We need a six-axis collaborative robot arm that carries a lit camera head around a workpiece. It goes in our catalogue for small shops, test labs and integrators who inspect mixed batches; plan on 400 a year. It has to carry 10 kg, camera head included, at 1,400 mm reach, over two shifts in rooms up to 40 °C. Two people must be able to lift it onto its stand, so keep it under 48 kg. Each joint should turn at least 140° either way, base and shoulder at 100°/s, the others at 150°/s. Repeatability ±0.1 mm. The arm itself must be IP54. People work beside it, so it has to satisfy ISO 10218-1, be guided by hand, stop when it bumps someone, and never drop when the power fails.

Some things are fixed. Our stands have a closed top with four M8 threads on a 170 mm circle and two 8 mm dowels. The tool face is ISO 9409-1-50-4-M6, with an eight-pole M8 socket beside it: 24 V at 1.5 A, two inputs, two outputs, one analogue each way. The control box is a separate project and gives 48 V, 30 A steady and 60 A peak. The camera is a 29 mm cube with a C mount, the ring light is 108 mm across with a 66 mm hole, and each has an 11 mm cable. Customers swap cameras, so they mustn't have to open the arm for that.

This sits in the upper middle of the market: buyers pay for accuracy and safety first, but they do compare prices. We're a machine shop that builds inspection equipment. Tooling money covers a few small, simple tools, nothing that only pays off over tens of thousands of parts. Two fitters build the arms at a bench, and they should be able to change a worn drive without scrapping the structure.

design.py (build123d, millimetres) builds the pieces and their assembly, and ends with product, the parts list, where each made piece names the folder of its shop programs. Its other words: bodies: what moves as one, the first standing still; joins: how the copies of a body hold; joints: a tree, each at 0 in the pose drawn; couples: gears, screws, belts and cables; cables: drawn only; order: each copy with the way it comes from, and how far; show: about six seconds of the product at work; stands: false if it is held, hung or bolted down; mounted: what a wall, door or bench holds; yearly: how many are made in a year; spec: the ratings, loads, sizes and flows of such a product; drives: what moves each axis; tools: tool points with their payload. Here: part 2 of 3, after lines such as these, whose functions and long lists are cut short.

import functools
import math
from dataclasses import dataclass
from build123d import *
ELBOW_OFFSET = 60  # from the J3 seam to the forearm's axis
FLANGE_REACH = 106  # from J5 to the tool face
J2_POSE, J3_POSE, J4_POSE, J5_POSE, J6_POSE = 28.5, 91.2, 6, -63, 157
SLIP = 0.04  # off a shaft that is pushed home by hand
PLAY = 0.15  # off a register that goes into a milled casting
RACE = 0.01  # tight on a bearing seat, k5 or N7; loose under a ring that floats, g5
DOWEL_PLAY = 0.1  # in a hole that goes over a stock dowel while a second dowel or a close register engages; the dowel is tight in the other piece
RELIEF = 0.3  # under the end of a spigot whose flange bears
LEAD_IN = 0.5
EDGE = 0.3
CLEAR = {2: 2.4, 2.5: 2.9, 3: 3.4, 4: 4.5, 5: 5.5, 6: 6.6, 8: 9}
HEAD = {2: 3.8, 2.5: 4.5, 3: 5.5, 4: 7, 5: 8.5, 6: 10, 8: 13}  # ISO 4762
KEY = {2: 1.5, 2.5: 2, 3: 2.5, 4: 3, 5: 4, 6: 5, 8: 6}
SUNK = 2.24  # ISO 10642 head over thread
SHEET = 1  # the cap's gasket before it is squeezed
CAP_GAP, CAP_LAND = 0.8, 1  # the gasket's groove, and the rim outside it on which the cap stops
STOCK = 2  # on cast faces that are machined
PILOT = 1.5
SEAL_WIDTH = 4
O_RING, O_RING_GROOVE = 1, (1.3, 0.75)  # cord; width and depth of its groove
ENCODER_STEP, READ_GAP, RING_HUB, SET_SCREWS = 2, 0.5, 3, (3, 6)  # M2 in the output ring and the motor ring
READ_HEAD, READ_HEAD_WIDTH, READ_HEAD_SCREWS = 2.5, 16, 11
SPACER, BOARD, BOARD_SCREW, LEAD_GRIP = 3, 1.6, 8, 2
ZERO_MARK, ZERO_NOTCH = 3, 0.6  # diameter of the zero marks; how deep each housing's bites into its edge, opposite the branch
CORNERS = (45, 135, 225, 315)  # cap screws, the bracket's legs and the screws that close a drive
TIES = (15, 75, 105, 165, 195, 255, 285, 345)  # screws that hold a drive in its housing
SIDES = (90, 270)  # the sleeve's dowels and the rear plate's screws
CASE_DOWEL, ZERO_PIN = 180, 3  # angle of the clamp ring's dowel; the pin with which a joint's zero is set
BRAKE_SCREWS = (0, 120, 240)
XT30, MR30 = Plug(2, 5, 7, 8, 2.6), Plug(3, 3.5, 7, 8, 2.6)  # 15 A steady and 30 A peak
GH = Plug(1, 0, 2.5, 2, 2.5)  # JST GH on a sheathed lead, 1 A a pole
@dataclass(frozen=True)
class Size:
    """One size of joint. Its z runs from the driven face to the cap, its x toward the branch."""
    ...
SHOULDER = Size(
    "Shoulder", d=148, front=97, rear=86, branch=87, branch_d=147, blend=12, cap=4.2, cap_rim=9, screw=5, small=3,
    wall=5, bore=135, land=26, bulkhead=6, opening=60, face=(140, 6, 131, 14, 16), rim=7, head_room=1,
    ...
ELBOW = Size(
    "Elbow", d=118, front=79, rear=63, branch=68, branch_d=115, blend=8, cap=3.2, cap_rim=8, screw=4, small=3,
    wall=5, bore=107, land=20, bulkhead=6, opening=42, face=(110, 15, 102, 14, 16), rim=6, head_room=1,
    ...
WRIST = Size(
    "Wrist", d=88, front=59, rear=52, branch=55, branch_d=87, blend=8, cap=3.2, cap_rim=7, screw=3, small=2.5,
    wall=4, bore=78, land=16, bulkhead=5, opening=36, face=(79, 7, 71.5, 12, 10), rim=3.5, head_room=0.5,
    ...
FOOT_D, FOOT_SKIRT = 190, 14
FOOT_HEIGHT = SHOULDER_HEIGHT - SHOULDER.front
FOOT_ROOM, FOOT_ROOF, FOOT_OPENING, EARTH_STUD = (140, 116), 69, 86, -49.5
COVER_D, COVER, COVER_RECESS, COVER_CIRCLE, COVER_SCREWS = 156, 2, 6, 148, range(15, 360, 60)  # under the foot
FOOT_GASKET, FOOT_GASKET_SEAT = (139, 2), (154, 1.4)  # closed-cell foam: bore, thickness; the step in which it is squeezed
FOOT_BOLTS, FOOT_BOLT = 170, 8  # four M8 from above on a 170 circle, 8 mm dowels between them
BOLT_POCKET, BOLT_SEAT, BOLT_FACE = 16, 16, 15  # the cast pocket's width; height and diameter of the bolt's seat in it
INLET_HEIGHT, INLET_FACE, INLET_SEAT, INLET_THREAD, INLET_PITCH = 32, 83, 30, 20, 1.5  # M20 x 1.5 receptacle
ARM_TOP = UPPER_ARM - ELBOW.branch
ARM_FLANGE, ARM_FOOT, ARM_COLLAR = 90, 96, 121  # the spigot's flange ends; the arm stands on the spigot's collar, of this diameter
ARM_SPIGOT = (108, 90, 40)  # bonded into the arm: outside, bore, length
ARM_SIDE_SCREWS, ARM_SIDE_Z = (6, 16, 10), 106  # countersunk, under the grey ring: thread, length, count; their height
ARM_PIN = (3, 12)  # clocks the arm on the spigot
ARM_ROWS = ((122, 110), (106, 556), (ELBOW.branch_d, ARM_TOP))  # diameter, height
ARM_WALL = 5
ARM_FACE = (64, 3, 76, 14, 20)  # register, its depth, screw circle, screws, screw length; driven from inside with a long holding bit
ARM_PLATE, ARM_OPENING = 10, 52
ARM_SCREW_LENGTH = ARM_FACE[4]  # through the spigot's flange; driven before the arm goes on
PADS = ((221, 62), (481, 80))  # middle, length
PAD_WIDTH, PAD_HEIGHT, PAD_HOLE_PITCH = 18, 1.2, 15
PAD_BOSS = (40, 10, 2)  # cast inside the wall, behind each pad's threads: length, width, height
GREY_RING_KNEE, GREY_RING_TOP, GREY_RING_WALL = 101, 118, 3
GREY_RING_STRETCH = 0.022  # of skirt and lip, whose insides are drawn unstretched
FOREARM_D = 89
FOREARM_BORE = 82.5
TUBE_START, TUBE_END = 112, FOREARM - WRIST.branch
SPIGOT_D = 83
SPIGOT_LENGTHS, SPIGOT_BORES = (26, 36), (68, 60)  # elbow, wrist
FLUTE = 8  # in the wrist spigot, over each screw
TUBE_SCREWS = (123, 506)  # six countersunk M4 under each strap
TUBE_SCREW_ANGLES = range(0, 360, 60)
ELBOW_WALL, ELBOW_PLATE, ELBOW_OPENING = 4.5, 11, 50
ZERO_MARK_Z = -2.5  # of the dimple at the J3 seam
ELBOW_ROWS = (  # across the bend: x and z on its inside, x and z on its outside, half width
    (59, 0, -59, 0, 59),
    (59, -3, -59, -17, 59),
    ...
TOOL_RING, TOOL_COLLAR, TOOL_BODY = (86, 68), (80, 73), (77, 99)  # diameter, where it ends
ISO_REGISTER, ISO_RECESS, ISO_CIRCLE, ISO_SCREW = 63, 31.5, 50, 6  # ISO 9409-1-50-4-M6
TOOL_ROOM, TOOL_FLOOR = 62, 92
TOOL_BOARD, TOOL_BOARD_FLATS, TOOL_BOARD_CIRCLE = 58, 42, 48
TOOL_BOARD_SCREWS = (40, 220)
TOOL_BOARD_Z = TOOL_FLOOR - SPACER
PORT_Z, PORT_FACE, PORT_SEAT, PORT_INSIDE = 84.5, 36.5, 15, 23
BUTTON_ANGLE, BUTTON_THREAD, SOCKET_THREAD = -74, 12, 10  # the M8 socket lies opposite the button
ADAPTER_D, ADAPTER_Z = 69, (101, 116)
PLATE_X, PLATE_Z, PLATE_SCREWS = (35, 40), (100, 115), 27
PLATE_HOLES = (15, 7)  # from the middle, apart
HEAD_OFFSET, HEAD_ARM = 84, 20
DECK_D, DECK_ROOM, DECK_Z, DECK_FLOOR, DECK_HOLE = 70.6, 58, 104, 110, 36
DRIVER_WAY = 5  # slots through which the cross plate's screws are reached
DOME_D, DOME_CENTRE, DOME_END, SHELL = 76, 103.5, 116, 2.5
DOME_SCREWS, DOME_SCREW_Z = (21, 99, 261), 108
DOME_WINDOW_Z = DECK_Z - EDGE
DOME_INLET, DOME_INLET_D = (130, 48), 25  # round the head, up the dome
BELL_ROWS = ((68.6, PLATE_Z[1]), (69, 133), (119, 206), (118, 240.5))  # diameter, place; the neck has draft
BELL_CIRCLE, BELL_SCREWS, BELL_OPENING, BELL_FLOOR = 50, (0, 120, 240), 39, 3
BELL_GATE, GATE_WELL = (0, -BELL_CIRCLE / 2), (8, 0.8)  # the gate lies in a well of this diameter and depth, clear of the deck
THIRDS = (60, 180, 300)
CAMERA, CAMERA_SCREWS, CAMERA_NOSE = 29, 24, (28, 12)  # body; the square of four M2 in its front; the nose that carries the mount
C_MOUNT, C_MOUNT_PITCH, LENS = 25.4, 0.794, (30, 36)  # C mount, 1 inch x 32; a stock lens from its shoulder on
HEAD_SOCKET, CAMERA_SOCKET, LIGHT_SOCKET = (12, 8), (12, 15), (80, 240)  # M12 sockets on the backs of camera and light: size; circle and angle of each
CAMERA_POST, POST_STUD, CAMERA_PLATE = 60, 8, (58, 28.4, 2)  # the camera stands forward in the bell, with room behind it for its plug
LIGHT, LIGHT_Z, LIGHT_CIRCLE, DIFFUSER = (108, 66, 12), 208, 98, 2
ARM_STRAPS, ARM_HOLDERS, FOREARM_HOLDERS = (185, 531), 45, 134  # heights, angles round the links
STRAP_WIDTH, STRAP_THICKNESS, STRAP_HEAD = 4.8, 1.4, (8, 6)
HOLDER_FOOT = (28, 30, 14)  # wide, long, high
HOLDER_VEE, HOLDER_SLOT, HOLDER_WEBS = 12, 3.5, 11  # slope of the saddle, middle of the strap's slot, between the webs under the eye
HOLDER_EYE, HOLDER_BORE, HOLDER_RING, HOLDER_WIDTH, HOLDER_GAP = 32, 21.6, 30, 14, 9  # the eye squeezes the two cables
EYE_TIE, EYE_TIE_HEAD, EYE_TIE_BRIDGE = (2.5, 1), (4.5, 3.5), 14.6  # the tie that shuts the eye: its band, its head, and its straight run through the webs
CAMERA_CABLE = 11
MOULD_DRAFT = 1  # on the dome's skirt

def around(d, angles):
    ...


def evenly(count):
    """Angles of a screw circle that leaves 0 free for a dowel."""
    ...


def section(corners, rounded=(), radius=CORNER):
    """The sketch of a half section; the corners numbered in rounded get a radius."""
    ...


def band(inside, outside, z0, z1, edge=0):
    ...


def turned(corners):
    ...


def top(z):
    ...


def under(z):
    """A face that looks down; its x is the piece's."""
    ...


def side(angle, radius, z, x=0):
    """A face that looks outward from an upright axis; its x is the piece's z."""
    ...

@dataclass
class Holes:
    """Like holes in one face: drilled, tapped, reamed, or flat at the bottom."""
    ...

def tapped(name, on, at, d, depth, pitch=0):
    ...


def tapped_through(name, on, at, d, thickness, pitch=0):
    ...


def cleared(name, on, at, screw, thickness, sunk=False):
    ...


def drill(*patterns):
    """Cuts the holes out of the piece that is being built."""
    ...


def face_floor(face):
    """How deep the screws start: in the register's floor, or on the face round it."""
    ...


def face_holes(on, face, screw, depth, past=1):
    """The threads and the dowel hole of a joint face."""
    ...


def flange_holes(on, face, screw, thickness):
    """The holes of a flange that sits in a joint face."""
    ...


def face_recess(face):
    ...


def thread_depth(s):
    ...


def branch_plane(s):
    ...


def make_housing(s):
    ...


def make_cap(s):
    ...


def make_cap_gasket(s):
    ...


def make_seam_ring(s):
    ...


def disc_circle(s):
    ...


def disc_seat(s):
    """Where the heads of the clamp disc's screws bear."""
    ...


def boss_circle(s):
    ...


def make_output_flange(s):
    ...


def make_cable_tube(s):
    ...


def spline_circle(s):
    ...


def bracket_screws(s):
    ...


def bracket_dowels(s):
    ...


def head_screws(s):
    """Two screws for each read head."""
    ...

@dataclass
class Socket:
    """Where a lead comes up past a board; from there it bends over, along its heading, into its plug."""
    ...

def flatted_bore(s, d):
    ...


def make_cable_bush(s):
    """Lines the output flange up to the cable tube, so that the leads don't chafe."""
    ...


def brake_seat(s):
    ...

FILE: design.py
def make_brake(s):
    """Pressure plate, armature and magnet, with the slot in which the disc runs."""
    outside, length, _ = s.brake
    bore, slot, z0 = s.shaft_d + 3, s.brake_circle - CLEAR[s.small] - 2, s.z_brake
    screws = around(s.brake_circle, BRAKE_SCREWS)
    with BuildPart() as brake:
        revolve(section([(bore, z0), (outside, z0, EDGE), (outside, z0 + length, LEAD_IN), (bore, z0 + length), (bore, z0 + 3.6), (slot, z0 + 3.6), (slot, z0 + 1.4), (bore, z0 + 1.4)]), Axis.Z)
        drill(cleared("screw holes", top(z0 + length), screws, s.small, length), Holes("screw seats", top(z0 + length), screws, HEAD[s.small] + 0.6, z0 + length - brake_seat(s), "flat"))
    return brake.part


def make_brake_disc(s):
    rim, hub, z0 = s.brake_circle - CLEAR[s.small] - 3, s.shaft_d + 2, s.z_brake + 1.5
    with BuildPart() as disc:
        revolve(section([(0, z0), (rim, z0), (rim, z0 + 2), (hub, z0 + 2), (hub, z0 + 6), (0, z0 + 6)]), Axis.Z)
        extrude(flatted_bore(s, s.shaft_d - 1 + SLIP), amount=s.length, mode=Mode.SUBTRACT)
    return disc.part


def motor_ring_thread(s):
    return tapped("set screw thread", side(0, s.rings[1] / 2, s.z_encoder + RING_HUB / 2), [(0, 0)], 2, (s.rings[1] - s.tail) / 2 + EDGE)


def output_ring_thread(s):
    return tapped("set screw thread", side(0, s.tube[0] / 2 + RING_HUB, s.z_track + RING_HUB / 2), [(0, 0)], 2, RING_HUB + 0.5 + EDGE)


def make_motor_ring(s):
    bore, well = s.tail, s.rings[0] + 2
    with BuildPart() as ring:
        revolve(section([(bore, s.z_encoder), (s.rings[1], s.z_encoder), (s.rings[1], s.z_track), (well, s.z_track), (well, s.z_shaft_end), (bore, s.z_shaft_end)]), Axis.Z)
        drill(motor_ring_thread(s))
    return ring.part


def make_output_ring(s):
    hub, z_top = s.tube[0] + 2 * RING_HUB, s.z_track + RING_HUB
    with BuildPart() as ring:
        revolve(section([(s.tip, s.z_tip), (s.rings[0], s.z_tip, EDGE), (s.rings[0], s.z_track, EDGE), (hub, s.z_track), (hub, z_top), (s.tip, z_top)]), Axis.Z)
        drill(output_ring_thread(s))
    return ring.part


def head_end(s):
    return s.rings[1] / 2 + 9


def head_threads(s):
    return tapped("threads", top(s.z_bracket), head_screws(s)[:2], 2, READ_HEAD)


def make_read_head(s, track):
    """Reaches in to the ring whose outside diameter is track."""
    start = track / 2 - 5
    with BuildPart() as head:
        with BuildSketch(top(s.z_bracket)):
            with Locations((0, start)):
                RectangleRounded(READ_HEAD_WIDTH - SLIP, head_end(s) - start, 1.5, align=(Align.CENTER, Align.MIN))
        extrude(amount=-READ_HEAD)
        drill(head_threads(s))
    return head.part


def make_spacer(screw):
    return turned(band(screw + 0.2, screw + 2, 0, SPACER))


@functools.cache
def make_cap_screw(d, length):
    """ISO 4762."""
    with BuildPart() as screw:
        revolve(section([(0, -length), (d, -length, 0.12 * d), (d, 0), (HEAD[d], 0), (HEAD[d], d, 0.1 * d), (0, d)]), Axis.Z)
        with BuildSketch(top(d)):
            RegularPolygon(KEY[d] / 2, 6, major_radius=False)
        extrude(amount=-0.55 * d, mode=Mode.SUBTRACT)
    return screw.part


@functools.cache
def make_sunk_screw(d, length):
    """ISO 10642."""
    with BuildPart() as screw:
        revolve(section([(0, -length), (d, -length, 0.1 * d), (d, (d - SUNK * d) / 2), (SUNK * d, 0), (0, 0)]), Axis.Z)
        with BuildSketch():
            RegularPolygon(0.31 * d, 6, major_radius=False)
        extrude(amount=-0.44 * d, mode=Mode.SUBTRACT)
    return screw.part


def make_set_screw(length):
    """ISO 4026, M2."""
    with BuildPart() as screw:
        revolve(section([(0, -length), (2, -length, 0.24), (2, 0), (0, 0)]), Axis.Z)
        with BuildSketch():
            RegularPolygon(0.45, 6, major_radius=False)
        extrude(amount=-0.39 * length, mode=Mode.SUBTRACT)
    return screw.part


def dowel_length(d):
    return {3: 8, 4: 12, 5: 12}[d]


def make_dowel(d, length):
    """ISO 2338."""
    return turned([(0, 0), (d, 0, 0.1 * d), (d, length, 0.1 * d), (0, length)])


def make_tapping_screw(length):
    return turned([(0, -length), (0.6, -length), (2.9, 2.3 - length), (2.9, 0), (5.5, 0), (5.5, 2.4, 1), (0, 2.4)])


# ================================================================ foot
def foot_section():
    """As cast, open underneath."""
    return [
        (FOOT_ROOM[0], 0), (FOOT_D, 0), (FOOT_D, FOOT_SKIRT), (SHOULDER.d + 1, FOOT_HEIGHT - 5), (SHOULDER.d, FOOT_HEIGHT),
        (FOOT_OPENING, FOOT_HEIGHT), (FOOT_OPENING, FOOT_ROOF), (FOOT_ROOM[1], FOOT_ROOF),
    ]


INLET = side(90, INLET_FACE, INLET_HEIGHT)
GASKET_FLOOR = COVER_RECESS + FOOT_GASKET_SEAT[1]


def bolt_pockets():
    """As cast, open upward and outward."""
    with BuildPart() as pockets:
        with BuildSketch(top(BOLT_SEAT + STOCK)):
            with PolarLocations(FOOT_BOLTS / 2 + BOLT_POCKET / 2, len(CORNERS), CORNERS[0]):
                SlotCenterToCenter(BOLT_POCKET, BOLT_POCKET)
        extrude(amount=FOOT_HEIGHT - BOLT_SEAT - STOCK, taper=-1.2)
        fillet(pockets.edges().group_by(Axis.Z)[0], 2)
    return pockets.part


def foot_holes():
    return {
        "top": face_holes(top(FOOT_HEIGHT), SHOULDER.face, SHOULDER.screw, thread_depth(SHOULDER), past=0),
        "bottom": [
            cleared("bolt holes", under(0), around(FOOT_BOLTS, CORNERS), FOOT_BOLT, BOLT_SEAT + STOCK + 1),
            Holes("dowel holes", under(0), around(FOOT_BOLTS, (0, 180)), FOOT_BOLT, 10, "ream", past=0),
            tapped("cover threads", under(GASKET_FLOOR), around(COVER_CIRCLE, COVER_SCREWS), 3, 7.5),
            tapped_through("earth thread", under(FOOT_ROOF), [(EARTH_STUD, 0)], 4, FOOT_HEIGHT - SHOULDER.sink - FOOT_ROOF),
        ],
        "seats": [Holes("bolt seats", top(BOLT_SEAT + STOCK + 1), around(FOOT_BOLTS, CORNERS[k::2]), BOLT_FACE, STOCK + 1, "flat") for k in (0, 1)],
        "inlet": [Holes("inlet seat", INLET.offset(12), [(0, 0)], INLET_SEAT, 12, "flat"), tapped_through("inlet thread", INLET, [(0, 0)], INLET_THREAD, 24, INLET_PITCH)],
    }


def make_foot():
    with BuildPart() as foot:
        revolve(section(foot_section(), [7]), Axis.Z)
        with Locations(top(FOOT_HEIGHT)):
            add(turned(face_recess(SHOULDER.face)), mode=Mode.SUBTRACT)
        with Locations(under(0)):
            add(turned(face_recess((COVER_D, COVER_RECESS))), mode=Mode.SUBTRACT)
        revolve(section(band(0, FOOT_GASKET_SEAT[0], COVER_RECESS, GASKET_FLOOR)), Axis.Z, mode=Mode.SUBTRACT)
        add(bolt_pockets(), mode=Mode.SUBTRACT)
        for patterns in foot_holes().values():
            drill(*patterns)
    return foot.part


def make_foot_cover():
    with BuildPart() as cover:
        with BuildSketch():
            Circle(COVER_D / 2 - EDGE)
            with Locations(*around(COVER_CIRCLE, COVER_SCREWS)):
                Circle(CLEAR[3] / 2, mode=Mode.SUBTRACT)
        extrude(amount=COVER)
    return cover.part


def make_foot_gasket():
    bore, thickness = FOOT_GASKET
    with BuildPart() as gasket:
        with BuildSketch():
            Circle(FOOT_GASKET_SEAT[0] / 2 - 0.1)
            Circle(bore / 2, mode=Mode.SUBTRACT)
            with Locations(*around(COVER_CIRCLE, COVER_SCREWS)):
                Circle(CLEAR[3] / 2, mode=Mode.SUBTRACT)
        extrude(amount=thickness)
    return gasket.part


def make_inlet():
    # Sealed M23 receptacle for the control box's cable
    return turned([(0, -16), (INLET_THREAD, -16, 1), (INLET_THREAD, 0), (27, 0), (27, 5, 1), (23, 5), (23, 24, 1), (19, 24), (19, 12), (0, 12)])


def make_earth_lug():
    with BuildPart() as lug:
        with BuildSketch():
            Circle(4)
            Rectangle(12, 4, align=(Align.MIN, Align.CENTER))
            Circle(2.15, mode=Mode.SUBTRACT)
        extrude(amount=0.8)
    return lug.part


# ================================================================ upper arm
def arm_radius(z):
    (d0, z0), (d1, z1), _ = ARM_ROWS
    return (d0 + (d1 - d0) * (z - z0) / (z1 - z0)) / 2


ARM_TAPER = math.degrees(math.atan(arm_radius(0) - arm_radius(1)))
ARM_START = SHOULDER.branch - SHOULDER.sink
ARM_SEAT = ARM_TOP - ARM_PLATE
ARM_TIP = ARM_TOP + ARM_FACE[1] - RELIEF  # the arm bears on the face round its spigot, under the screws
ARM_SOCKET_END = ARM_FOOT + ARM_SPIGOT[2] + 1
ARM_PIN_SPOT = [((ARM_SPIGOT[0] + ARM_COLLAR) / 4, 0)]
ARM_SIDE_FACES = [side(a, arm_radius(ARM_SIDE_Z) - EDGE, ARM_SIDE_Z) for a in evenly(ARM_SIDE_SCREWS[2])]


def pad_plane(z):
    """On the side of the upper arm that faces the work."""
    return Plane(side(270, arm_radius(z) + PAD_HEIGHT, z).location * Rot(0, ARM_TAPER, 0))


@functools.cache
def upper_arm_skin():
    """From the spigot's collar to the elbow's seam."""
    with BuildPart() as skin:
        revolve(section([(0, ARM_FOOT), (2 * arm_radius(ARM_FOOT), ARM_FOOT), *ARM_ROWS[1:], (0, ARM_TOP)], [2], 400), Axis.Z)
        for z, length in PADS:
            with BuildSketch(pad_plane(z).offset(-4)):
                RectangleRounded(length + 2, PAD_WIDTH + 2, 5)
            extrude(amount=4, taper=14)
    return skin.part


def upper_arm_room(prints=STOCK + 4):
    # As cast
    _, (d1, z1), (d2, _) = ARM_ROWS
    mouth, z0, z2 = ARM_SPIGOT[0] - 2 * STOCK, ARM_SOCKET_END, ARM_SEAT - 1.8
    rows = [(0, ARM_FOOT - prints), (mouth, ARM_FOOT - prints), (mouth, z0), (2 * (arm_radius(z0 + 20) - ARM_WALL), z0 + 20), (d1 - 2 * ARM_WALL, z1), (d2 - 2 * ARM_WALL - 1.5, z2)]
    with BuildPart() as room:
        revolve(section([*rows, (ARM_OPENING, z2), (ARM_OPENING, ARM_TOP + prints), (0, ARM_TOP + prints)], [5]), Axis.Z)
        for z, _ in PADS:
            with BuildSketch(pad_plane(z).offset(-PAD_HEIGHT - ARM_WALL - PAD_BOSS[2])):
                RectangleRounded(*PAD_BOSS[:2], 4)
            extrude(amount=ARM_WALL, taper=-60, mode=Mode.SUBTRACT)
    return room.part


ARM_SCREW_ROOM = ARM_FACE[2] + HEAD[SHOULDER.screw] + 1.5


def upper_arm_holes():
    screw, wall = ARM_SIDE_SCREWS[0], math.ceil(arm_radius(ARM_SIDE_Z) - ARM_SPIGOT[0] / 2)
    return {
        "foot": [Holes("dowel hole", under(ARM_FOOT), ARM_PIN_SPOT, ARM_PIN[0], ARM_PIN[1] / 2 + 1, "ream")],
        "side": [Holes("side screw hole", face.offset(EDGE), [(0, 0)], CLEAR[screw], wall, sink=round(SUNK * screw + 2 * EDGE, 2)) for face in ARM_SIDE_FACES],
        "top": flange_holes(top(ARM_TOP), ARM_FACE, SHOULDER.screw, ARM_PLATE),
        "pads": [tapped("pad threads", pad_plane(z), [(k * PAD_HOLE_PITCH, 0) for k in (-1, 0, 1)], 3, 3.5) for z, _ in PADS],
    }


def make_upper_arm():
    spigot = ARM_FACE[0] - PLAY
    with BuildPart() as arm:
        add(upper_arm_skin())
        revolve(section([(0, ARM_TOP), (spigot, ARM_TOP), (spigot, ARM_TIP, LEAD_IN), (0, ARM_TIP)]), Axis.Z)
        add(upper_arm_room(), mode=Mode.SUBTRACT)
        with Locations(under(ARM_FOOT)):
            add(turned(face_recess((ARM_SPIGOT[0], ARM_SOCKET_END - ARM_FOOT))), mode=Mode.SUBTRACT)
        revolve(section(band(0, ARM_SCREW_ROOM, ARM_SEAT - 6, ARM_SEAT)), Axis.Z, mode=Mode.SUBTRACT)
        for patterns in upper_arm_holes().values():
            drill(*patterns)
    return arm.part


def arm_spigot_section():
    # Sits in the J2 housing's branch, under the grey ring
    flange, spigot, bore, end = SHOULDER.face[0] - PLAY, ARM_SPIGOT[0] - PLAY, ARM_SPIGOT[1], ARM_FOOT + ARM_SPIGOT[2]
    return [
        (bore, ARM_START, 1), (flange, ARM_START, LEAD_IN), (flange, ARM_FLANGE, EDGE), (ARM_COLLAR, ARM_FLANGE), (ARM_COLLAR, ARM_FOOT, EDGE),
        (spigot, ARM_FOOT), (spigot, end, 1), (bore, end, 1),
    ]


def arm_spigot_holes():
    (outside, bore, _), (screw, _, count), bottom = ARM_SPIGOT, ARM_SIDE_SCREWS, under(ARM_START)
    return {
        "bottom": flange_holes(bottom, SHOULDER.face, SHOULDER.screw, ARM_FLANGE - ARM_START) + [Holes("arm dowel hole", bottom, ARM_PIN_SPOT, ARM_PIN[0], ARM_FOOT - ARM_START + 1, "ream")],
        "side": [tapped_through("side screw thread", side(a, outside / 2, ARM_SIDE_Z), [(0, 0)], screw, (outside - bore) / 2) for a in evenly(count)],
    }


def make_arm_spigot():
    with BuildPart() as spigot:
        revolve(section(arm_spigot_section()), Axis.Z)
        for patterns in arm_spigot_holes().values():
            drill(*patterns)
    return spigot.part


def grey_ring_section():
    """Stretched over the arm spigot's flange, it hides the screws."""
    arm, flange, z0 = round(2 * arm_radius(GREY_RING_TOP), 1), SHOULDER.face[0], SHOULDER.branch
    lip, skirt = (round(d * (1 - GREY_RING_STRETCH), 1) for d in (arm, flange))
    return [
        (skirt, z0), (SHOULDER.d, z0), (SHOULDER.d, GREY_RING_KNEE), (arm + 2, GREY_RING_TOP), (lip, GREY_RING_TOP),
        (lip, GREY_RING_TOP - GREY_RING_WALL - 1), (skirt, GREY_RING_KNEE + 1),
    ]


def make_grey_ring():
    with BuildPart() as ring:
        revolve(section(grey_ring_section(), [2], 4), Axis.Z)
    return ring.part


# ================================================================ elbow and forearm
def along_forearm(x):
    return Plane((x, 0, -ELBOW_OFFSET), x_dir=(0, 0, 1), z_dir=(1, 0, 0))


@functools.cache
def elbow_body(wall=0):
    """The bend from the J3 seam into the forearm; with a wall, the room inside it."""
    with BuildPart() as body:
        for x0, z0, x1, z1, half in ELBOW_ROWS:
            inner, outer = Vector(x0, 0, z0), Vector(x1, 0, z1)
            across = inner - outer
            with BuildSketch(Plane((inner + outer) / 2, x_dir=across, z_dir=Vector(0, 1, 0).cross(across))):
                Ellipse(max(across.length / 2, half) - wall, half - wall)
        loft()
    return body.part


def elbow_core(prints=STOCK + 1):
    # As cast
    with BuildPart() as core:
        add(elbow_body(ELBOW_WALL))
        split(bisect_by=top(-ELBOW.sink - ELBOW_PLATE), keep=Keep.BOTTOM)
        split(bisect_by=along_forearm(TUBE_START - 7), keep=Keep.BOTTOM)
        with BuildSketch(top(prints)):
            Circle(ELBOW_OPENING / 2)
        extrude(amount=-prints - ELBOW.sink - ELBOW_PLATE - 2)
        with BuildSketch(along_forearm(TUBE_START - 10)):
            Circle(SPIGOT_BORES[0] / 2)
        extrude(amount=10 + SPIGOT_LENGTHS[0] + prints)
    return core.part


def spigot_threads(frame, z, bore):
    return [tapped_through("tube screw thread", Plane(frame * side(a, SPIGOT_D / 2, z).location), [(0, 0)], 4, (SPIGOT_D - bore) / 2) for a in TUBE_SCREW_ANGLES]


def elbow_holes():
    return {
        "face": face_holes(top(0), ELBOW.face, ELBOW.screw, thread_depth(ELBOW)),
        "spigot": spigot_threads(along_forearm(0).location, TUBE_SCREWS[0], SPIGOT_BORES[0]),
        "mark": [Holes("zero mark", side(0, ELBOW.d / 2 + LEAD_IN, ZERO_MARK_Z), [(0, 0)], ZERO_MARK, 1)],
    }


def make_tapered_elbow():
    spigot = SPIGOT_D - PLAY
    with BuildPart() as elbow:
        add(elbow_body())
        with Locations(along_forearm(TUBE_START)):
            add(turned([(0, 0), (spigot, 0), (spigot, SPIGOT_LENGTHS[0], LEAD_IN), (0, SPIGOT_LENGTHS[0])]))
        add(elbow_core(), mode=Mode.SUBTRACT)
        revolve(section(face_recess(ELBOW.face)), Axis.Z, mode=Mode.SUBTRACT)
        for patterns in elbow_holes().values():
            drill(*patterns)
    return elbow.part


def forearm_tube_section():
    z0, z1 = TUBE_START + SPIGOT_LENGTHS[0] + 1, TUBE_END - SPIGOT_LENGTHS[1] - 1
    return [
        (SPIGOT_D, TUBE_START, LEAD_IN), (FOREARM_D, TUBE_START, EDGE), (FOREARM_D, TUBE_END, EDGE), (SPIGOT_D, TUBE_END, LEAD_IN),
        (SPIGOT_D, z1), (FOREARM_BORE, z1), (FOREARM_BORE, z0), (SPIGOT_D, z0),
    ]


def tube_screw_faces(z):
    return [side(a, FOREARM_D / 2 - EDGE, z) for a in TUBE_SCREW_ANGLES]


def forearm_tube_holes():
    sink = round(SUNK * 4 + 2 * EDGE, 2)
    return [Holes("tube screw hole", face.offset(EDGE), [(0, 0)], CLEAR[4], 4.5, sink=sink) for z in TUBE_SCREWS for face in tube_screw_faces(z)]


def make_forearm_tube():
    with BuildPart() as tube:
        revolve(section(forearm_tube_section()), Axis.Z)
        drill(*forearm_tube_holes())
    return tube.part


def wrist_spigot_section():
    # Sits in the J4 housing's branch, whose face is at z = 0
    bore, register, spigot, end = SPIGOT_BORES[1], WRIST.face[0] - PLAY, SPIGOT_D - SLIP, SPIGOT_LENGTHS[1]
    return [(bore, -WRIST.sink, LEAD_IN), (register, -WRIST.sink, LEAD_IN), (register, 1), (spigot, 1, EDGE), (spigot, end, LEAD_IN), (bore, end, LEAD_IN)]


def wrist_spigot_holes():
    screws, dowel = flange_holes(under(-WRIST.sink), WRIST.face, WRIST.screw, WRIST.rim)
    return {
        "bottom": [screws, dowel],
        "side": spigot_threads(Location(), TUBE_END - TUBE_SCREWS[1], SPIGOT_BORES[1]),
    }


def make_wrist_spigot():
    with BuildPart() as spigot:
        revolve(section(wrist_spigot_section()), Axis.Z)
        with BuildSketch(top(WRIST.z_rim)):
            with PolarLocations(WRIST.face[2] / 2 + FLUTE / 2, WRIST.face[3], evenly(WRIST.face[3])[0]):
                SlotCenterToCenter(FLUTE, FLUTE)
        extrude(amount=SPIGOT_LENGTHS[1] - WRIST.z_rim, mode=Mode.SUBTRACT)
        for patterns in wrist_spigot_holes().values():
            drill(*patterns)
    return spigot.part


# ================================================================ tool flange
BUTTON, TOOL_SOCKET = side(BUTTON_ANGLE, PORT_FACE, PORT_Z), side(BUTTON_ANGLE + 180, PORT_FACE, PORT_Z)
TOOL_BOARD_FRAME = under(TOOL_BOARD_Z).location * Rot(0, 0, -BUTTON_ANGLE - 90)  # its y points to the button


def tool_flange_section():
    z0, register = WRIST.front, ISO_REGISTER - SLIP
    return [
        (0, TOOL_FLOOR), (TOOL_ROOM, TOOL_FLOOR), (TOOL_ROOM, z0 + WRIST.sink), (WRIST.face[0], z0 + WRIST.sink), (WRIST.face[0], z0, LEAD_IN),
        (WRIST.branch_d, z0, EDGE), (WRIST.branch_d, z0 + 1), (*TOOL_RING, 1), (TOOL_COLLAR[0], TOOL_RING[1]), (*TOOL_COLLAR, 1), (TOOL_BODY[0], TOOL_COLLAR[1]),
        (*TOOL_BODY, 1), (register, TOOL_BODY[1]), (register, FLANGE_REACH, LEAD_IN), (ISO_RECESS, FLANGE_REACH, LEAD_IN), (ISO_RECESS, FLANGE_REACH - 6), (0, FLANGE_REACH - 6),
    ]


def tool_flange_holes():
    wall = PORT_FACE - TOOL_ROOM / 2 + 1
    return {
        "face": [tapped("tool threads", top(FLANGE_REACH), around(ISO_CIRCLE, CORNERS), ISO_SCREW, 10), Holes("tool dowel hole", top(FLANGE_REACH), around(ISO_CIRCLE, [0]), ISO_SCREW, 6, "ream")],
        "back": face_holes(under(WRIST.front), WRIST.face, WRIST.screw, thread_depth(WRIST))
        + [tapped("board threads", Plane(TOOL_BOARD_FRAME).offset(-SPACER), around(TOOL_BOARD_CIRCLE, TOOL_BOARD_SCREWS), 2.5, 4.5)],
        "button": [Holes("button seat", BUTTON.offset(3), [(0, 0)], PORT_SEAT, 3, "flat"), tapped_through("button thread", BUTTON, [(0, 0)], BUTTON_THREAD, wall, 1)],
        "socket": [Holes("socket seat", TOOL_SOCKET.offset(3), [(0, 0)], PORT_SEAT, 3, "flat"), tapped_through("socket thread", TOOL_SOCKET, [(0, 0)], SOCKET_THREAD, wall, 1)],
    }


def make_tool_flange():
    with BuildPart() as flange:
        revolve(section(tool_flange_section()), Axis.Z)
        for patterns in tool_flange_holes().values():
            drill(*patterns)
    return flange.part


TOOL_SOCKETS = {"power": Socket(XT30, WRIST.leads[0], -1.3, 0, 0), "data": Socket(GH, WRIST.leads[1], -4.5, 0, 180)}  # on the tool board
TOOL_MOUTHS = {"button": 12, "port": -12}  # the sockets that face the button and the M8 socket; their contacts are clicked in after threading


def make_tool_board():
    with BuildPart() as board:
        with BuildSketch():
            Circle(TOOL_BOARD / 2)
            Rectangle(TOOL_BOARD + 2, TOOL_BOARD_FLATS, mode=Mode.INTERSECT)
            with Locations(*around(TOOL_BOARD_CIRCLE, TOOL_BOARD_SCREWS)):
                Circle(2.7 / 2, mode=Mode.SUBTRACT)
        extrude(amount=BOARD)
    return board.part


def make_button():
    depth = PORT_INSIDE - PORT_FACE
    return turned([(0, depth), (BUTTON_THREAD, depth, LEAD_IN), (BUTTON_THREAD, 0), (14, 0), (14, 2, LEAD_IN), (10, 2), (10, 1.4), (0, 1.4)])


def make_tool_socket():
    # M8 A-coded, eight poles
    depth = PORT_INSIDE - PORT_FACE
    return turned([(0, depth), (SOCKET_THREAD, depth, LEAD_IN), (SOCKET_THREAD, 0), (13, 0), (13, 3, LEAD_IN), (8, 3), (8, -3), (0, -3)])


# ================================================================ camera head
PLATE_MIDDLE = (PLATE_Z[0] + PLATE_Z[1]) / 2
PLATE_SCREW_SPOTS = [(0, y) for y in (-PLATE_SCREWS, PLATE_SCREWS)]
ADAPTER_SEAT = ADAPTER_Z[1] - 6.5


def adapter_outline():
    with BuildSketch() as plan:
        Circle(ADAPTER_D / 2)
        Rectangle(PLATE_X[0], ADAPTER_D, align=(Align.MIN, Align.CENTER))
    return plan.sketch


def adapter_holes():
    screws = around(ISO_CIRCLE, CORNERS)
    return {
        "front": [cleared("flange screw holes", top(ADAPTER_Z[1]), screws, ISO_SCREW, ADAPTER_Z[1] - FLANGE_REACH), Holes("screw seats", top(ADAPTER_Z[1]), screws, 11, ADAPTER_Z[1] - ADAPTER_SEAT, "flat")],
        "back": [Holes("dowel hole", under(FLANGE_REACH), around(ISO_CIRCLE, [0]), ISO_SCREW + DOWEL_PLAY, 6.5, "ream")],
        "side": [tapped("bracket threads", side(0, PLATE_X[0], PLATE_MIDDLE), PLATE_SCREW_SPOTS, 4, 8.5)],
    }


def make_camera_adapter():
    with BuildPart() as adapter:
        extrude(top(ADAPTER_Z[0]) * adapter_outline(), amount=ADAPTER_Z[1] - ADAPTER_Z[0])
        revolve(section(band(0, ISO_REGISTER, ADAPTER_Z[0], FLANGE_REACH)), Axis.Z, mode=Mode.SUBTRACT)
        for patterns in adapter_holes().values():
            drill(*patterns)
    return adapter.part


def on_deck(points):
    return [(x + HEAD_OFFSET, y) for x, y in points]

def bracket_outline():
    """Cross plate, arm and round deck."""
    with BuildSketch() as plan:
        with Locations((PLATE_X[0], 0)):
            Rectangle(PLATE_X[1] - PLATE_X[0], ADAPTER_D, align=(Align.MIN, Align.CENTER))
            Rectangle(HEAD_OFFSET - PLATE_X[0], HEAD_ARM, align=(Align.MIN, Align.CENTER))
        with Locations((HEAD_OFFSET, 0)):
            Circle(DECK_D / 2)
        fillet([v for v in plan.vertices() if abs(abs(v.Y) - HEAD_ARM / 2) < 1e-6 and v.X > PLATE_X[0]], 3.2)
    return plan.sketch


def bracket_holes():
    floor, back = PLATE_Z[1] - DECK_FLOOR, side(180, -PLATE_X[0], PLATE_MIDDLE)
    spare = [(k * PLATE_HOLES[1] / 2, y * PLATE_HOLES[0]) for k in (-1, 1) for y in (-1, 1)]
    return {
        "front": [
            Holes("cable hole", top(PLATE_Z[1]), on_deck([(0, 0)]), DECK_HOLE, floor + 0.5, "flat"),
            tapped_through("bell threads", top(PLATE_Z[1]), on_deck(around(BELL_CIRCLE, sorted(BELL_SCREWS + THIRDS))), 3, floor),
        ],
        "plate": [cleared("adapter screw holes", back, PLATE_SCREW_SPOTS, 4, PLATE_X[1] - PLATE_X[0]), Holes("spare holes", back, spare, 3, PLATE_X[1] - PLATE_X[0] + 0.5)],
        "rim": [tapped_through("dome thread", side(a, DECK_D / 2, DOME_SCREW_Z, HEAD_OFFSET), [(0, 0)], 2.5, 6) for a in DOME_SCREWS],
    }


def make_camera_bracket():
    with BuildPart() as bracket:
        extrude(top(PLATE_Z[0]) * bracket_outline(), amount=PLATE_Z[1] - PLATE_Z[0])
        with Locations((PLATE_X[1], 0, DECK_Z)):
            Box(200, 200, 10, align=(Align.MIN, Align.CENTER, Align.MAX), mode=Mode.SUBTRACT)
        with BuildSketch(top(DECK_Z)):
            with Locations((HEAD_OFFSET, 0)):
                Circle(DECK_ROOM / 2)
                with GridLocations(0, 2 * PLATE_SCREWS, 1, 2):
                    Rectangle(DECK_D, DRIVER_WAY)
        extrude(amount=DECK_FLOOR - DECK_Z, mode=Mode.SUBTRACT)
        for patterns in bracket_holes().values():
            drill(*patterns)
    return bracket.part


DOME_WAY = Vector(*around(2 * math.cos(math.radians(DOME_INLET[1])), DOME_INLET[:1])[0], -math.sin(math.radians(DOME_INLET[1])))
DOME_SCREW_FACES = [side(a, DOME_D / 2 - 0.2, DOME_SCREW_Z) for a in DOME_SCREWS]


def dome_solid(radius):
    with BuildPart() as solid:
        with BuildSketch(Plane.XZ):
            with BuildLine():
                arc = CenterArc((0, DOME_CENTRE), radius, -90, 90 - MOULD_DRAFT)
                flare = (DOME_END - (arc @ 1).Y) * math.tan(math.radians(MOULD_DRAFT))
                Polyline(arc @ 1, ((arc @ 1).X + flare, DOME_END), (0, DOME_END), arc @ 0)
            make_face()
        revolve(axis=Axis.Z)
    return solid.part


def dome_holes():
    inlet = Holes("cable inlet", Plane((0, 0, DOME_CENTRE), z_dir=DOME_WAY).offset(DOME_D / 2), [(0, 0)], DOME_INLET_D, 6)
    return [inlet, *(cleared("screw hole", face, [(0, 0)], 2.5, SHELL, sunk=True) for face in DOME_SCREW_FACES)]


def dome_window():
    """The way for the bracket's arm; its sides lean by 3 degrees."""
    with BuildPart() as window:
        with BuildSketch(side(180, DOME_D / 2 - 8, DOME_WINDOW_Z)):
            Polygon((0, -HEAD_ARM / 2 - 2.5), (15, -HEAD_ARM / 2 - 3.3), (15, HEAD_ARM / 2 + 3.3), (0, HEAD_ARM / 2 + 2.5), align=None)
        extrude(amount=10)
    return window.part


def dome_as_moulded():
    with BuildPart() as dome:
        add(dome_solid(DOME_D / 2))
        add(dome_solid(DOME_D / 2 - SHELL), mode=Mode.SUBTRACT)
        add(dome_window(), mode=Mode.SUBTRACT)
    return dome.part


def make_dome():
    with BuildPart() as dome:
        add(dome_as_moulded())
        drill(*dome_holes())
    return dome.part


def make_grommet():
    # Grips the two camera cables
    hole, r = DOME_INLET_D, DOME_D / 2
    inner, outer = math.sqrt((r - SHELL) ** 2 - (hole / 2 + 1.5) ** 2), math.sqrt(r**2 - (hole / 2) ** 2)
    with BuildPart() as grommet:
        revolve(section([(0, inner - 2), (hole + 3, inner - 2), (hole + 3, inner), (hole + 0.6, inner + 0.4), (hole + 0.6, outer), (hole + 4, outer), (hole + 4, outer + 2, 1), (0, outer + 2)]), Axis.Z)
        with BuildSketch():
            SlotOverall(2 * CAMERA_CABLE - 0.3, CAMERA_CABLE - 0.3, rotation=90)
        extrude(amount=r + 2, mode=Mode.SUBTRACT)
    return grommet.part


def bell_solid():
    return revolve(section([(0, PLATE_Z[1]), *BELL_ROWS, (0, BELL_ROWS[-1][1])], [2], 12), Axis.Z, mode=Mode.PRIVATE)


def gate_well():
    (d, depth), z0 = GATE_WELL, PLATE_Z[1]
    return Pos(BELL_GATE) * turned([(0, z0), (d, z0), (d - 2 * depth, z0 + depth), (0, z0 + depth)])


def make_bell():
    (neck, z0), (_, z1), (waist, z2), (_, z3) = BELL_ROWS
    wall, floor = 2 * SHELL, z0 + BELL_FLOOR
    room = [(BELL_OPENING, z0), (BELL_OPENING, floor), (neck - wall, floor), (neck - wall + 0.4, z1 + 0.4), (waist - wall - 0.6, z2), (waist - wall + 0.2, z3), (0, z3), (0, z0)]
    with BuildPart() as bosses:  # for the ring light
        with BuildSketch(top(LIGHT_Z)):
            with PolarLocations(LIGHT_CIRCLE / 2, len(THIRDS), THIRDS[0]):
                Circle(2.9)
                Rectangle(12, 1.2, align=(Align.MIN, Align.CENTER))
        extrude(amount=-38, taper=-0.6)
        add(bell_solid(), mode=Mode.INTERSECT)
    with BuildPart() as bell:
        add(bell_solid())
        revolve(section(room, [2, 3], 1.5), Axis.Z, mode=Mode.SUBTRACT)
        add(bosses.part)
        add(gate_well(), mode=Mode.SUBTRACT)
        drill(cleared("deck screw holes", top(floor), around(BELL_CIRCLE, BELL_SCREWS + THIRDS), 3, BELL_FLOOR))
        with BuildSketch(top(LIGHT_Z)):
            with Locations(*around(LIGHT_CIRCLE, THIRDS)):
                Circle(2.35 / 2)
        extrude(amount=-14, taper=0.6, mode=Mode.SUBTRACT)
    return bell.part


POST_SEAT = PLATE_Z[1] + BELL_FLOOR
CAMERA_SEAT = POST_SEAT + CAMERA_POST
LENS_SEAT = CAMERA_SEAT + CAMERA_NOSE[1]
CAMERA_CORNERS = around(CAMERA_SCREWS * math.sqrt(2), CORNERS)
CAMERA_THREADS = tapped("threads", top(CAMERA_SEAT), CAMERA_CORNERS, 2, 4)
CAMERA_PORT, LIGHT_PORT = ((*around(circle, [angle])[0], z - HEAD_SOCKET[1]) for (circle, angle), z in ((CAMERA_SOCKET, CAMERA_SEAT - CAMERA), (LIGHT_SOCKET, LIGHT_Z)))


def make_camera_post():
    with BuildPart() as post:
        with BuildSketch():
            RegularPolygon(HEAD[3] / 2, 6, major_radius=False)
        extrude(amount=CAMERA_POST)
        revolve(section(band(0, 3, -POST_STUD, 0)), Axis.Z)
        revolve(section(band(0, 3, CAMERA_POST - POST_STUD, CAMERA_POST)), Axis.Z, mode=Mode.SUBTRACT)
    return post.part


def make_camera_plate():
    outside, hole, thickness = CAMERA_PLATE
    with BuildPart() as plate:
        with BuildSketch():
            Circle(outside / 2)
            Circle(hole / 2, mode=Mode.SUBTRACT)
            for screw, places in ((2, CAMERA_CORNERS), (3, around(BELL_CIRCLE, THIRDS))):
                with Locations(*places):
                    Circle(CLEAR[screw] / 2, mode=Mode.SUBTRACT)
        extrude(amount=thickness)
    return plate.part


def head_socket(port):
    return Pos(port) * turned(band(0, HEAD_SOCKET[0], 0, HEAD_SOCKET[1]))


def make_camera():
    with BuildPart() as camera:
        with BuildSketch(top(CAMERA_SEAT)):
            RectangleRounded(CAMERA, CAMERA, 2)
        extrude(amount=-CAMERA)
        revolve(section([(0, CAMERA_SEAT), (CAMERA_NOSE[0], CAMERA_SEAT), (CAMERA_NOSE[0], LENS_SEAT, EDGE), (0, LENS_SEAT)]), Axis.Z)
        revolve(section(band(0, C_MOUNT, LENS_SEAT - 6, LENS_SEAT)), Axis.Z, mode=Mode.SUBTRACT)
        add(head_socket(CAMERA_PORT))
        drill(CAMERA_THREADS)
    return camera.part


def make_lens():
    z, (d, length) = LENS_SEAT, LENS
    return turned([(0, z - 4), (C_MOUNT, z - 4), (C_MOUNT, z), (d, z, EDGE), (d, z + length, 1), (d - 4, z + length), (d - 6, z + length - 3), (0, z + length - 2)])


def make_ring_light():
    with BuildPart() as light:
        revolve(section(band(LIGHT[1], LIGHT[0], LIGHT_Z, LIGHT_Z + LIGHT[2], LEAD_IN)), Axis.Z)
        add(head_socket(LIGHT_PORT))
        drill(cleared("screw holes", top(LIGHT_Z + LIGHT[2]), around(LIGHT_CIRCLE, THIRDS), 3, LIGHT[2]))
    return light.part


def make_diffuser():
    with BuildPart() as diffuser:
        with BuildSketch():
            Circle(LIGHT[0] / 2 + 1)
            Circle(LIGHT[1] / 2, mode=Mode.SUBTRACT)
            with Locations(*around(LIGHT_CIRCLE, THIRDS)):
                Circle(CLEAR[3] / 2, mode=Mode.SUBTRACT)
        extrude(amount=DIFFUSER)
    return diffuser.part


# ================================================================ holders of the outside cables
def holder_slots(length):
    """The ways for the strap and for the eye's tie, drawn by side cores."""
    slots = []
    for middle, width in ((HOLDER_SLOT, STRAP_WIDTH), (HOLDER_EYE - EYE_TIE_BRIDGE - 1.2, EYE_TIE[0])):
        with BuildPart() as slot:
            with BuildSketch(Plane.XZ.offset(HOLDER_FOOT[0] / 2 + 1)):
                with Locations((middle, 0)):
                    Rectangle(2.4, width + 0.8)
            extrude(amount=-length, taper=-0.6)
        slots.append(slot.part)
    return slots


def make_cable_holder():
    """Its saddle's apex lies at the origin, x points away from the link."""
    wide, long, high = HOLDER_FOOT
    half, wall = wide / 2, SHELL
    drop = half * math.tan(math.radians(HOLDER_VEE))
    with BuildPart() as holder:
        with BuildSketch():
            Polygon((0, 0), (-drop, -half), (high - 4, -half), (high, 4 - half), (high, half - 4), (high - 4, half), (-drop, half), align=None)
        extrude(amount=long / 2, both=True, taper=0.6)
        with BuildSketch():
            with Locations((high - 1, -HOLDER_WEBS / 2), (high - 1, HOLDER_WEBS / 2)):
                Rectangle(HOLDER_EYE - HOLDER_BORE / 2 - high + 1, wall, align=(Align.MIN, Align.CENTER))
        extrude(amount=HOLDER_WIDTH / 2, both=True, taper=0.6)
        with Locations((HOLDER_EYE, 0, 0)):
            faces = [(HOLDER_RING - 0.2, HOLDER_WIDTH / 2), (HOLDER_BORE + 0.2, HOLDER_WIDTH / 2)]
            add(turned([(HOLDER_RING, 0), *faces, (HOLDER_BORE, 0), *((d, -z) for d, z in faces[::-1])]))
        with BuildSketch():
            with Locations((HOLDER_EYE, HOLDER_RING / 2)):
                Rectangle(HOLDER_GAP, HOLDER_RING / 2)
        extrude(amount=HOLDER_WIDTH, both=True, taper=-0.6, mode=Mode.SUBTRACT)
        for end in (top(STRAP_WIDTH / 2 + wall), under(-STRAP_WIDTH / 2 - wall)):
            with BuildSketch(end):
                with Locations((high / 2, 0)):
                    Rectangle(high - 2 * wall - 1, wide - 2 * wall - 3)
            extrude(amount=long / 2, taper=-0.6, mode=Mode.SUBTRACT)
        with BuildSketch():
            with Locations((high - wall - 2.2, 0)):
                Rectangle(3.2, wide - 2 * wall - 3)
        extrude(amount=long / 4, both=True, taper=-0.6, mode=Mode.SUBTRACT)
        add(holder_slots(wide + 2), mode=Mode.SUBTRACT)
    return holder.part


def saddle(radius):
    """How far the holder's apex stands from the axis of a link."""
    return radius / math.cos(math.radians(HOLDER_VEE))


def cable_tie(radius, bridge, half, width, thickness, head, lock):
    """Drawn tight round a radius and through a slot that lies at bridge and reaches half to each side; lock is the angle of its head."""
    meets = math.degrees(math.atan2(half, bridge) + math.acos(radius / math.hypot(bridge, half)))
    with BuildPart() as tie:
        for more, mode in ((thickness, Mode.ADD), (0, Mode.SUBTRACT)):
            with BuildSketch():
                with BuildLine():
                    arc = CenterArc((0, 0), radius + more, meets, 360 - 2 * meets)
                    Polyline(arc @ 1, (bridge + more, -half - more / 3), (bridge + more, half + more / 3), arc @ 0)
                make_face()
            extrude(amount=width / 2, both=True, mode=mode)
        with Locations(side(lock, radius + 0.6, 0)):
            Box(head[0], head[0], head[1], align=(Align.CENTER, Align.CENTER, Align.MIN))
    return tie.part


def make_strap(radius, lock=70):
    return cable_tie(radius, saddle(radius) + HOLDER_SLOT - 1.2, HOLDER_FOOT[0] / 2, STRAP_WIDTH, STRAP_THICKNESS, STRAP_HEAD, lock)


def make_eye_tie():
    return cable_tie(HOLDER_RING / 2, EYE_TIE_BRIDGE, (HOLDER_WEBS + SHELL) / 2 + LEAD_IN, *EYE_TIE, EYE_TIE_HEAD, 180)


# ================================================================ where everything stands
def branch(s):
    return branch_plane(s).location


def spin(angle):
    return Rot(0, 0, angle)


J1_FACE = J1_CASE = Pos(0, 0, FOOT_HEIGHT)
J2_FACE = J1_CASE * branch(SHOULDER)
J2_CASE = J2_FACE * spin(J2_POSE)
UPPER = J2_CASE * branch(SHOULDER) * Pos(0, 0, -SHOULDER.branch)
ARM_END = UPPER * Pos(0, 0, ARM_TOP) * Rot(180, 0, 0)
J3_CASE = ARM_END * branch(ELBOW).inverse()
J3_FACE = J3_CASE * spin(180 + J3_POSE)
FORE = J3_FACE * along_forearm(0).location
FORE_END = FORE * Pos(0, 0, TUBE_END) * Rot(0, 180, 0)
J4_CASE = FORE_END * branch(WRIST).inverse()
J4_FACE = J4_CASE * spin(-J4_POSE)
J5_CASE = J4_FACE * branch(WRIST).inverse()
J5_FACE = J5_CASE * spin(-J5_POSE)
J6_CASE = J5_FACE * branch(WRIST).inverse()
J6_FACE = J6_CASE * spin(-J6_POSE)
TOOL = J6_FACE * Rot(180, 0, 0) * Pos(0, 0, -WRIST.front)
CAMERA_HEAD = TOOL * Pos(HEAD_OFFSET, 0, 0)
LINKS = ("base", "shoulder", "upper arm", "forearm", "wrist 1", "wrist 2", "tool")


@dataclass
class Axle:
    """One of the six joints. sense turns the drive's z into the axis about which the range is counted."""

    name: str
    size: Size
    face: Location
    case: Location
    driven: str
    housed: str
    sense: int
    limit: float
    pose: float

    rotor = property(lambda j: f"{j.name} rotor")


J1, J2, J3, J4, J5, J6 = AXLES = (
    Axle("J1", SHOULDER, J1_FACE, J1_CASE, "base", "shoulder", 1, 175, 0),
    Axle("J2", SHOULDER, J2_FACE, J2_CASE, "shoulder", "upper arm", 1, 175, J2_POSE),  # +85 to -265 from level
    Axle("J3", ELBOW, J3_FACE, J3_CASE, "forearm", "upper arm", 1, 160, J3_POSE),
    Axle("J4", WRIST, J4_FACE, J4_CASE, "wrist 1", "forearm", -1, 175, J4_POSE),  # +85 to -265 from square to the forearm
    Axle("J5", WRIST, J5_FACE, J5_CASE, "wrist 2", "wrist 1", -1, 175, J5_POSE),
    Axle("J6", WRIST, J6_FACE, J6_CASE, "tool", "wrist 2", -1, 175, 0),
)
ONCE = [Location()]


def level(points, z):
    return [Pos(x, y, z) for x, y in points]


def face_dowel(face, d):
    return Pos(face[2] / 2, 0, -face_floor(face) - d - 1.5)


@functools.cache
def kit(s):
    """The pieces of one joint: what each turns with, and its places."""
    ties, corners, posts = around(s.tie_circle, TIES), around(s.tie_circle, CORNERS), around(s.post_circle, CORNERS)
    tube_bearing = [Pos(0, 0, s.z_shaft_end - s.tube_bearing[3])]
    driven = {
        "output flange": ONCE, "cable tube": ONCE, "cable bush": ONCE, "dowel": [face_dowel(s.face, s.screw)], "flange screw": level(around(s.face[2], evenly(s.face[3])), s.z_rim),
        "roller inner ring": [Pos(0, 0, s.z_roller)], "clamp disc": ONCE, "clamp screw": [Pos(x, y, disc_seat(s)) for x, y in disc_circle(s)], "flexspline": ONCE,
        "flexspline screw": level(boss_circle(s), s.z_boss + s.boss[1]), "tube bearing inner ring": tube_bearing, "output encoder ring": ONCE,
        "output ring screw": [side(0, (s.tip - RACE) / 2 + SET_SCREWS[0], s.z_track + RING_HUB / 2).location],
    }
    housed = {
        "clamp ring": ONCE, "lip seal": [Pos(0, 0, s.z_roller - SEAL_WIDTH - 0.2)], "roller outer ring": [Pos(0, 0, s.z_roller)], "roller shim": ONCE, "gear case": ONCE,
        "front O-ring": [Pos(0, 0, s.z_roller + PILOT + O_RING_GROOVE[1] / 2)], "rear O-ring": [Pos(0, 0, s.z_case - O_RING_GROOVE[1] / 2)], "seam ring": ONCE,
        "case dowel": level(around(s.tie_circle, [CASE_DOWEL]), s.z_roller + PILOT - dowel_length(s.screw) / 2),
        "circular spline": ONCE, "spline screw": level(spline_circle(s), s.z_gear), "motor sleeve": ONCE, "stator": ONCE,
        "sleeve dowel": level(around(s.tie_circle, SIDES), (s.z_case + s.z_seat - s.sleeve_dowel) / 2),
        "shaft seal": [under(s.z_wall + SEAL_WIDTH).location], "bearing outer ring": [Pos(0, 0, s.z_bearing), Pos(0, 0, s.z_rear_bearing)],
        "shim": ONCE, "rear plate": ONCE, "plate screw": level(around(s.post_circle, SIDES), s.z_brake), "brake": ONCE, "brake screw": level(around(s.brake_circle, BRAKE_SCREWS), brake_seat(s)),
        "closing screw": level(corners, s.z_closing), "encoder bracket": ONCE, "bracket screw": level(bracket_screws(s), s.z_table),
        "bracket dowel": level(bracket_dowels(s), (s.z_plate + PILOT + s.z_brake - s.bracket_dowel[1]) / 2), "lead grip": [Pos(0, 0, s.z_table)],
        "output read head": ONCE, "motor read head": [spin(180)], "read head screw": level(head_screws(s), s.z_table), "housing": ONCE, "tie screw": level(ties, s.z_tie),
        "gap pad": [Pos(x, y, s.z_table) * spin(turn) for x, y, turn in s.gap_pads], "drive board": [Pos(0, 0, s.z_board)], "board screw": level(posts, s.z_board + BOARD),
        "cap gasket": [Pos(0, 0, s.z_end + (CAP_GAP - SHEET) / 2)], "cap": ONCE, "cap screw": level(around(s.cap_circle, CORNERS), s.length),
    }
    rotor = {
        "motor shaft": ONCE, "rotor": ONCE, "bearing inner ring": housed["bearing outer ring"], "tube bearing outer ring": tube_bearing, "tube seal": [under(s.z_nose + SEAL_WIDTH).location],
        "wave generator": ONCE, "circlip": ONCE, "brake disc": ONCE, "motor encoder ring": ONCE,
        "motor ring screw": [side(0, (s.tail - RACE) / 2 + SET_SCREWS[1], s.z_encoder + RING_HUB / 2).location],
    }
    return {part: (role, places) for role, parts in (("driven", driven), ("housed", housed), ("rotor", rotor)) for part, places in parts.items()}


def fitted(s, part, piece):
    """The copies of a piece in all joints of one size."""
    role, places = kit(s)[part]
    return [(j.face if role == "driven" else j.case) * at * piece for j in AXLES if j.size is s for at in places]


def copies(j, part):
    count, earlier = len(kit(j.size)[part][1]), [k for k in AXLES if k.size is j.size].index(j)
    return [f"{j.size.name} {part}-{earlier * count + n + 1}" for n in range(count)]


def numbered(name, count):
    return [f"{name}-{n + 1}" for n in range(count)]


STRAP_RADII = [arm_radius(z - STRAP_WIDTH / 2) for z in ARM_STRAPS] + [FOREARM_D / 2] * 2
STRAP_PLACES = [UPPER * Pos(0, 0, z) * spin(ARM_HOLDERS) for z in ARM_STRAPS] + [FORE * Pos(0, 0, z) * spin(FOREARM_HOLDERS) for z in TUBE_SCREWS]
HOLDER_PLACES = [at * Pos(saddle(arm_radius(z)), 0, 0) * Rot(0, -ARM_TAPER, 0) for at, z in zip(STRAP_PLACES, ARM_STRAPS)] + [at * Pos(saddle(FOREARM_D / 2), 0, 0) for at in STRAP_PLACES[2:]]
EARTH = under(FOOT_ROOF).location * Pos(EARTH_STUD, 0, 0) * spin(-30)
GROMMET = CAMERA_HEAD * Plane((0, 0, DOME_CENTRE), z_dir=DOME_WAY).location

if __name__ == "__main__":
    holder, forearm_strap, eye_tie, post = make_cable_holder(), make_strap(FOREARM_D / 2), make_eye_tie(), make_camera_post()
    assembly = Compound(children=[
        Location() * make_foot(),  # Foot-1
        INLET.location * make_inlet(),  # Inlet-1
        EARTH * make_earth_lug(),  # Earth lug-1
        EARTH * Pos(0, 0, 0.8) * make_cap_screw(4, 6),  # Earth screw-1
        under((COVER_RECESS + GASKET_FLOOR + FOOT_GASKET[1]) / 2).location * make_foot_gasket(),  # Foot gasket-1
        under(COVER_RECESS).location * make_foot_cover(),  # Foot cover-1
        *[under(COVER_RECESS - COVER).location * at * make_cap_screw(3, 10) for at in level(around(COVER_CIRCLE, COVER_SCREWS), 0)],  # Foot cover screw
        UPPER * make_upper_arm(),  # Upper arm-1
        UPPER * make_arm_spigot(),  # Arm spigot-1
        UPPER * Pos(*ARM_PIN_SPOT[0], ARM_FOOT - ARM_PIN[1] / 2) * make_dowel(*ARM_PIN),  # Arm pin-1
        *[UPPER * face.location * make_sunk_screw(*ARM_SIDE_SCREWS[:2]) for face in ARM_SIDE_FACES],  # Arm side screw
        UPPER * make_grey_ring(),  # Grey ring-1
        *[UPPER * at * make_cap_screw(SHOULDER.screw, ARM_SCREW_LENGTH) for at in level(around(SHOULDER.face[2], evenly(SHOULDER.face[3])), ARM_FLANGE)],  # Arm foot screw
        *[ARM_END * at * make_cap_screw(SHOULDER.screw, ARM_FACE[4]) for at in level(around(ARM_FACE[2], evenly(ARM_FACE[3])), ARM_PLATE)],  # Arm top screw
        *[at * make_dowel(5, dowel_length(5)) for at in (J2_CASE * branch(SHOULDER) * face_dowel(SHOULDER.face, 5), ARM_END * face_dowel(ARM_FACE, 5))],  # Arm dowel
        J3_FACE * make_tapered_elbow(),  # Tapered elbow-1
        FORE * make_forearm_tube(),  # Forearm tube-1
        *[FORE * face.location * make_sunk_screw(4, 10) for z in TUBE_SCREWS for face in tube_screw_faces(z)],  # Tube screw
        FORE_END * make_wrist_spigot(),  # Wrist spigot-1
        FORE_END * face_dowel(WRIST.face, 3) * make_dowel(3, dowel_length(3)),  # Spigot dowel-1
        *[FORE_END * at * make_cap_screw(WRIST.screw, WRIST.face[4]) for at in kit(WRIST)["flange screw"][1]],  # Spigot screw
        TOOL * make_tool_flange(),  # Tool flange-1
        TOOL * TOOL_BOARD_FRAME * make_tool_board(),  # Tool board-1
        *[TOOL * TOOL_BOARD_FRAME * at * make_spacer(2.5) for at in level(around(TOOL_BOARD_CIRCLE, TOOL_BOARD_SCREWS), -SPACER)],  # Tool board spacer
        *[TOOL * TOOL_BOARD_FRAME * at * make_cap_screw(2.5, 8) for at in level(around(TOOL_BOARD_CIRCLE, TOOL_BOARD_SCREWS), BOARD)],  # Tool board screw
        TOOL * BUTTON.location * make_button(),  # Hand guide button-1
        TOOL * TOOL_SOCKET.location * make_tool_socket(),  # Tool socket-1
        TOOL * Pos(ISO_CIRCLE / 2, 0, FLANGE_REACH - 6) * make_dowel(ISO_SCREW, 12),  # Adapter dowel-1
        TOOL * make_camera_adapter(),  # Camera adapter-1
        *[TOOL * at * make_cap_screw(ISO_SCREW, 12) for at in level(around(ISO_CIRCLE, CORNERS), ADAPTER_SEAT)],  # Adapter screw
        TOOL * make_camera_bracket(),  # Camera bracket-1
        *[TOOL * side(0, PLATE_X[1], PLATE_MIDDLE).location * at * make_cap_screw(4, 12) for at in level(PLATE_SCREW_SPOTS, 0)],  # Bracket screw
        CAMERA_HEAD * make_camera(),  # Camera-1
        *[CAMERA_HEAD * at * make_cap_screw(2, 5) for at in level(CAMERA_CORNERS, CAMERA_SEAT + CAMERA_PLATE[2])],  # Camera screw
        CAMERA_HEAD * Pos(0, 0, CAMERA_SEAT) * make_camera_plate(),  # Camera plate-1
        *[CAMERA_HEAD * at * post for at in level(around(BELL_CIRCLE, THIRDS), POST_SEAT)],  # Camera post
        *[CAMERA_HEAD * at * make_cap_screw(3, 8) for at in level(around(BELL_CIRCLE, THIRDS), CAMERA_SEAT + CAMERA_PLATE[2])],  # Post screw
        CAMERA_HEAD * make_lens(),  # Lens-1
        CAMERA_HEAD * make_dome(),  # Dome-1
        *[CAMERA_HEAD * face.location * make_sunk_screw(2.5, 8) for face in DOME_SCREW_FACES],  # Dome screw
        GROMMET * make_grommet(),  # Grommet-1
        CAMERA_HEAD * make_bell(),  # Bell-1
        *[CAMERA_HEAD * at * make_cap_screw(3, 8) for at in level(around(BELL_CIRCLE, BELL_SCREWS), POST_SEAT)],  # Bell screw
        CAMERA_HEAD * make_ring_light(),  # Ring light-1
        CAMERA_HEAD * Pos(0, 0, LIGHT_Z + LIGHT[2]) * make_diffuser(),  # Diffuser-1
        *[CAMERA_HEAD * at * make_tapping_screw(22) for at in level(around(LIGHT_CIRCLE, THIRDS), LIGHT_Z + LIGHT[2] + DIFFUSER)],  # Light screw
        *[at * holder for at in HOLDER_PLACES],  # Cable holder
        *[at * Pos(HOLDER_EYE, 0, 0) * spin(180) * eye_tie for at in HOLDER_PLACES],  # Eye tie
        STRAP_PLACES[0] * make_strap(STRAP_RADII[0], 165),  # Lower arm strap-1
        STRAP_PLACES[1] * make_strap(STRAP_RADII[1]),  # Upper arm strap-1
        *[at * forearm_strap for at in STRAP_PLACES[2:]],  # Forearm strap
        *fitted(SHOULDER, "housing", make_housing(SHOULDER)),  # Shoulder housing
        *fitted(SHOULDER, "cap", make_cap(SHOULDER)),  # Shoulder cap
        *fitted(SHOULDER, "cap gasket", make_cap_gasket(SHOULDER)),  # Shoulder cap gasket
        *fitted(SHOULDER, "cap screw", make_sunk_screw(SHOULDER.small, 10)),  # Shoulder cap screw
        *fitted(SHOULDER, "seam ring", make_seam_ring(SHOULDER)),  # Shoulder seam ring
        *fitted(SHOULDER, "output flange", make_output_flange(SHOULDER)),  # Shoulder output flange
        *fitted(SHOULDER, "cable tube", make_cable_tube(SHOULDER)),  # Shoulder cable tube
        *fitted(SHOULDER, "cable bush", make_cable_bush(SHOULDER)),  # Shoulder cable bush
        *fitted(SHOULDER, "dowel", make_dowel(SHOULDER.screw, dowel_length(SHOULDER.screw))),  # Shoulder dowel
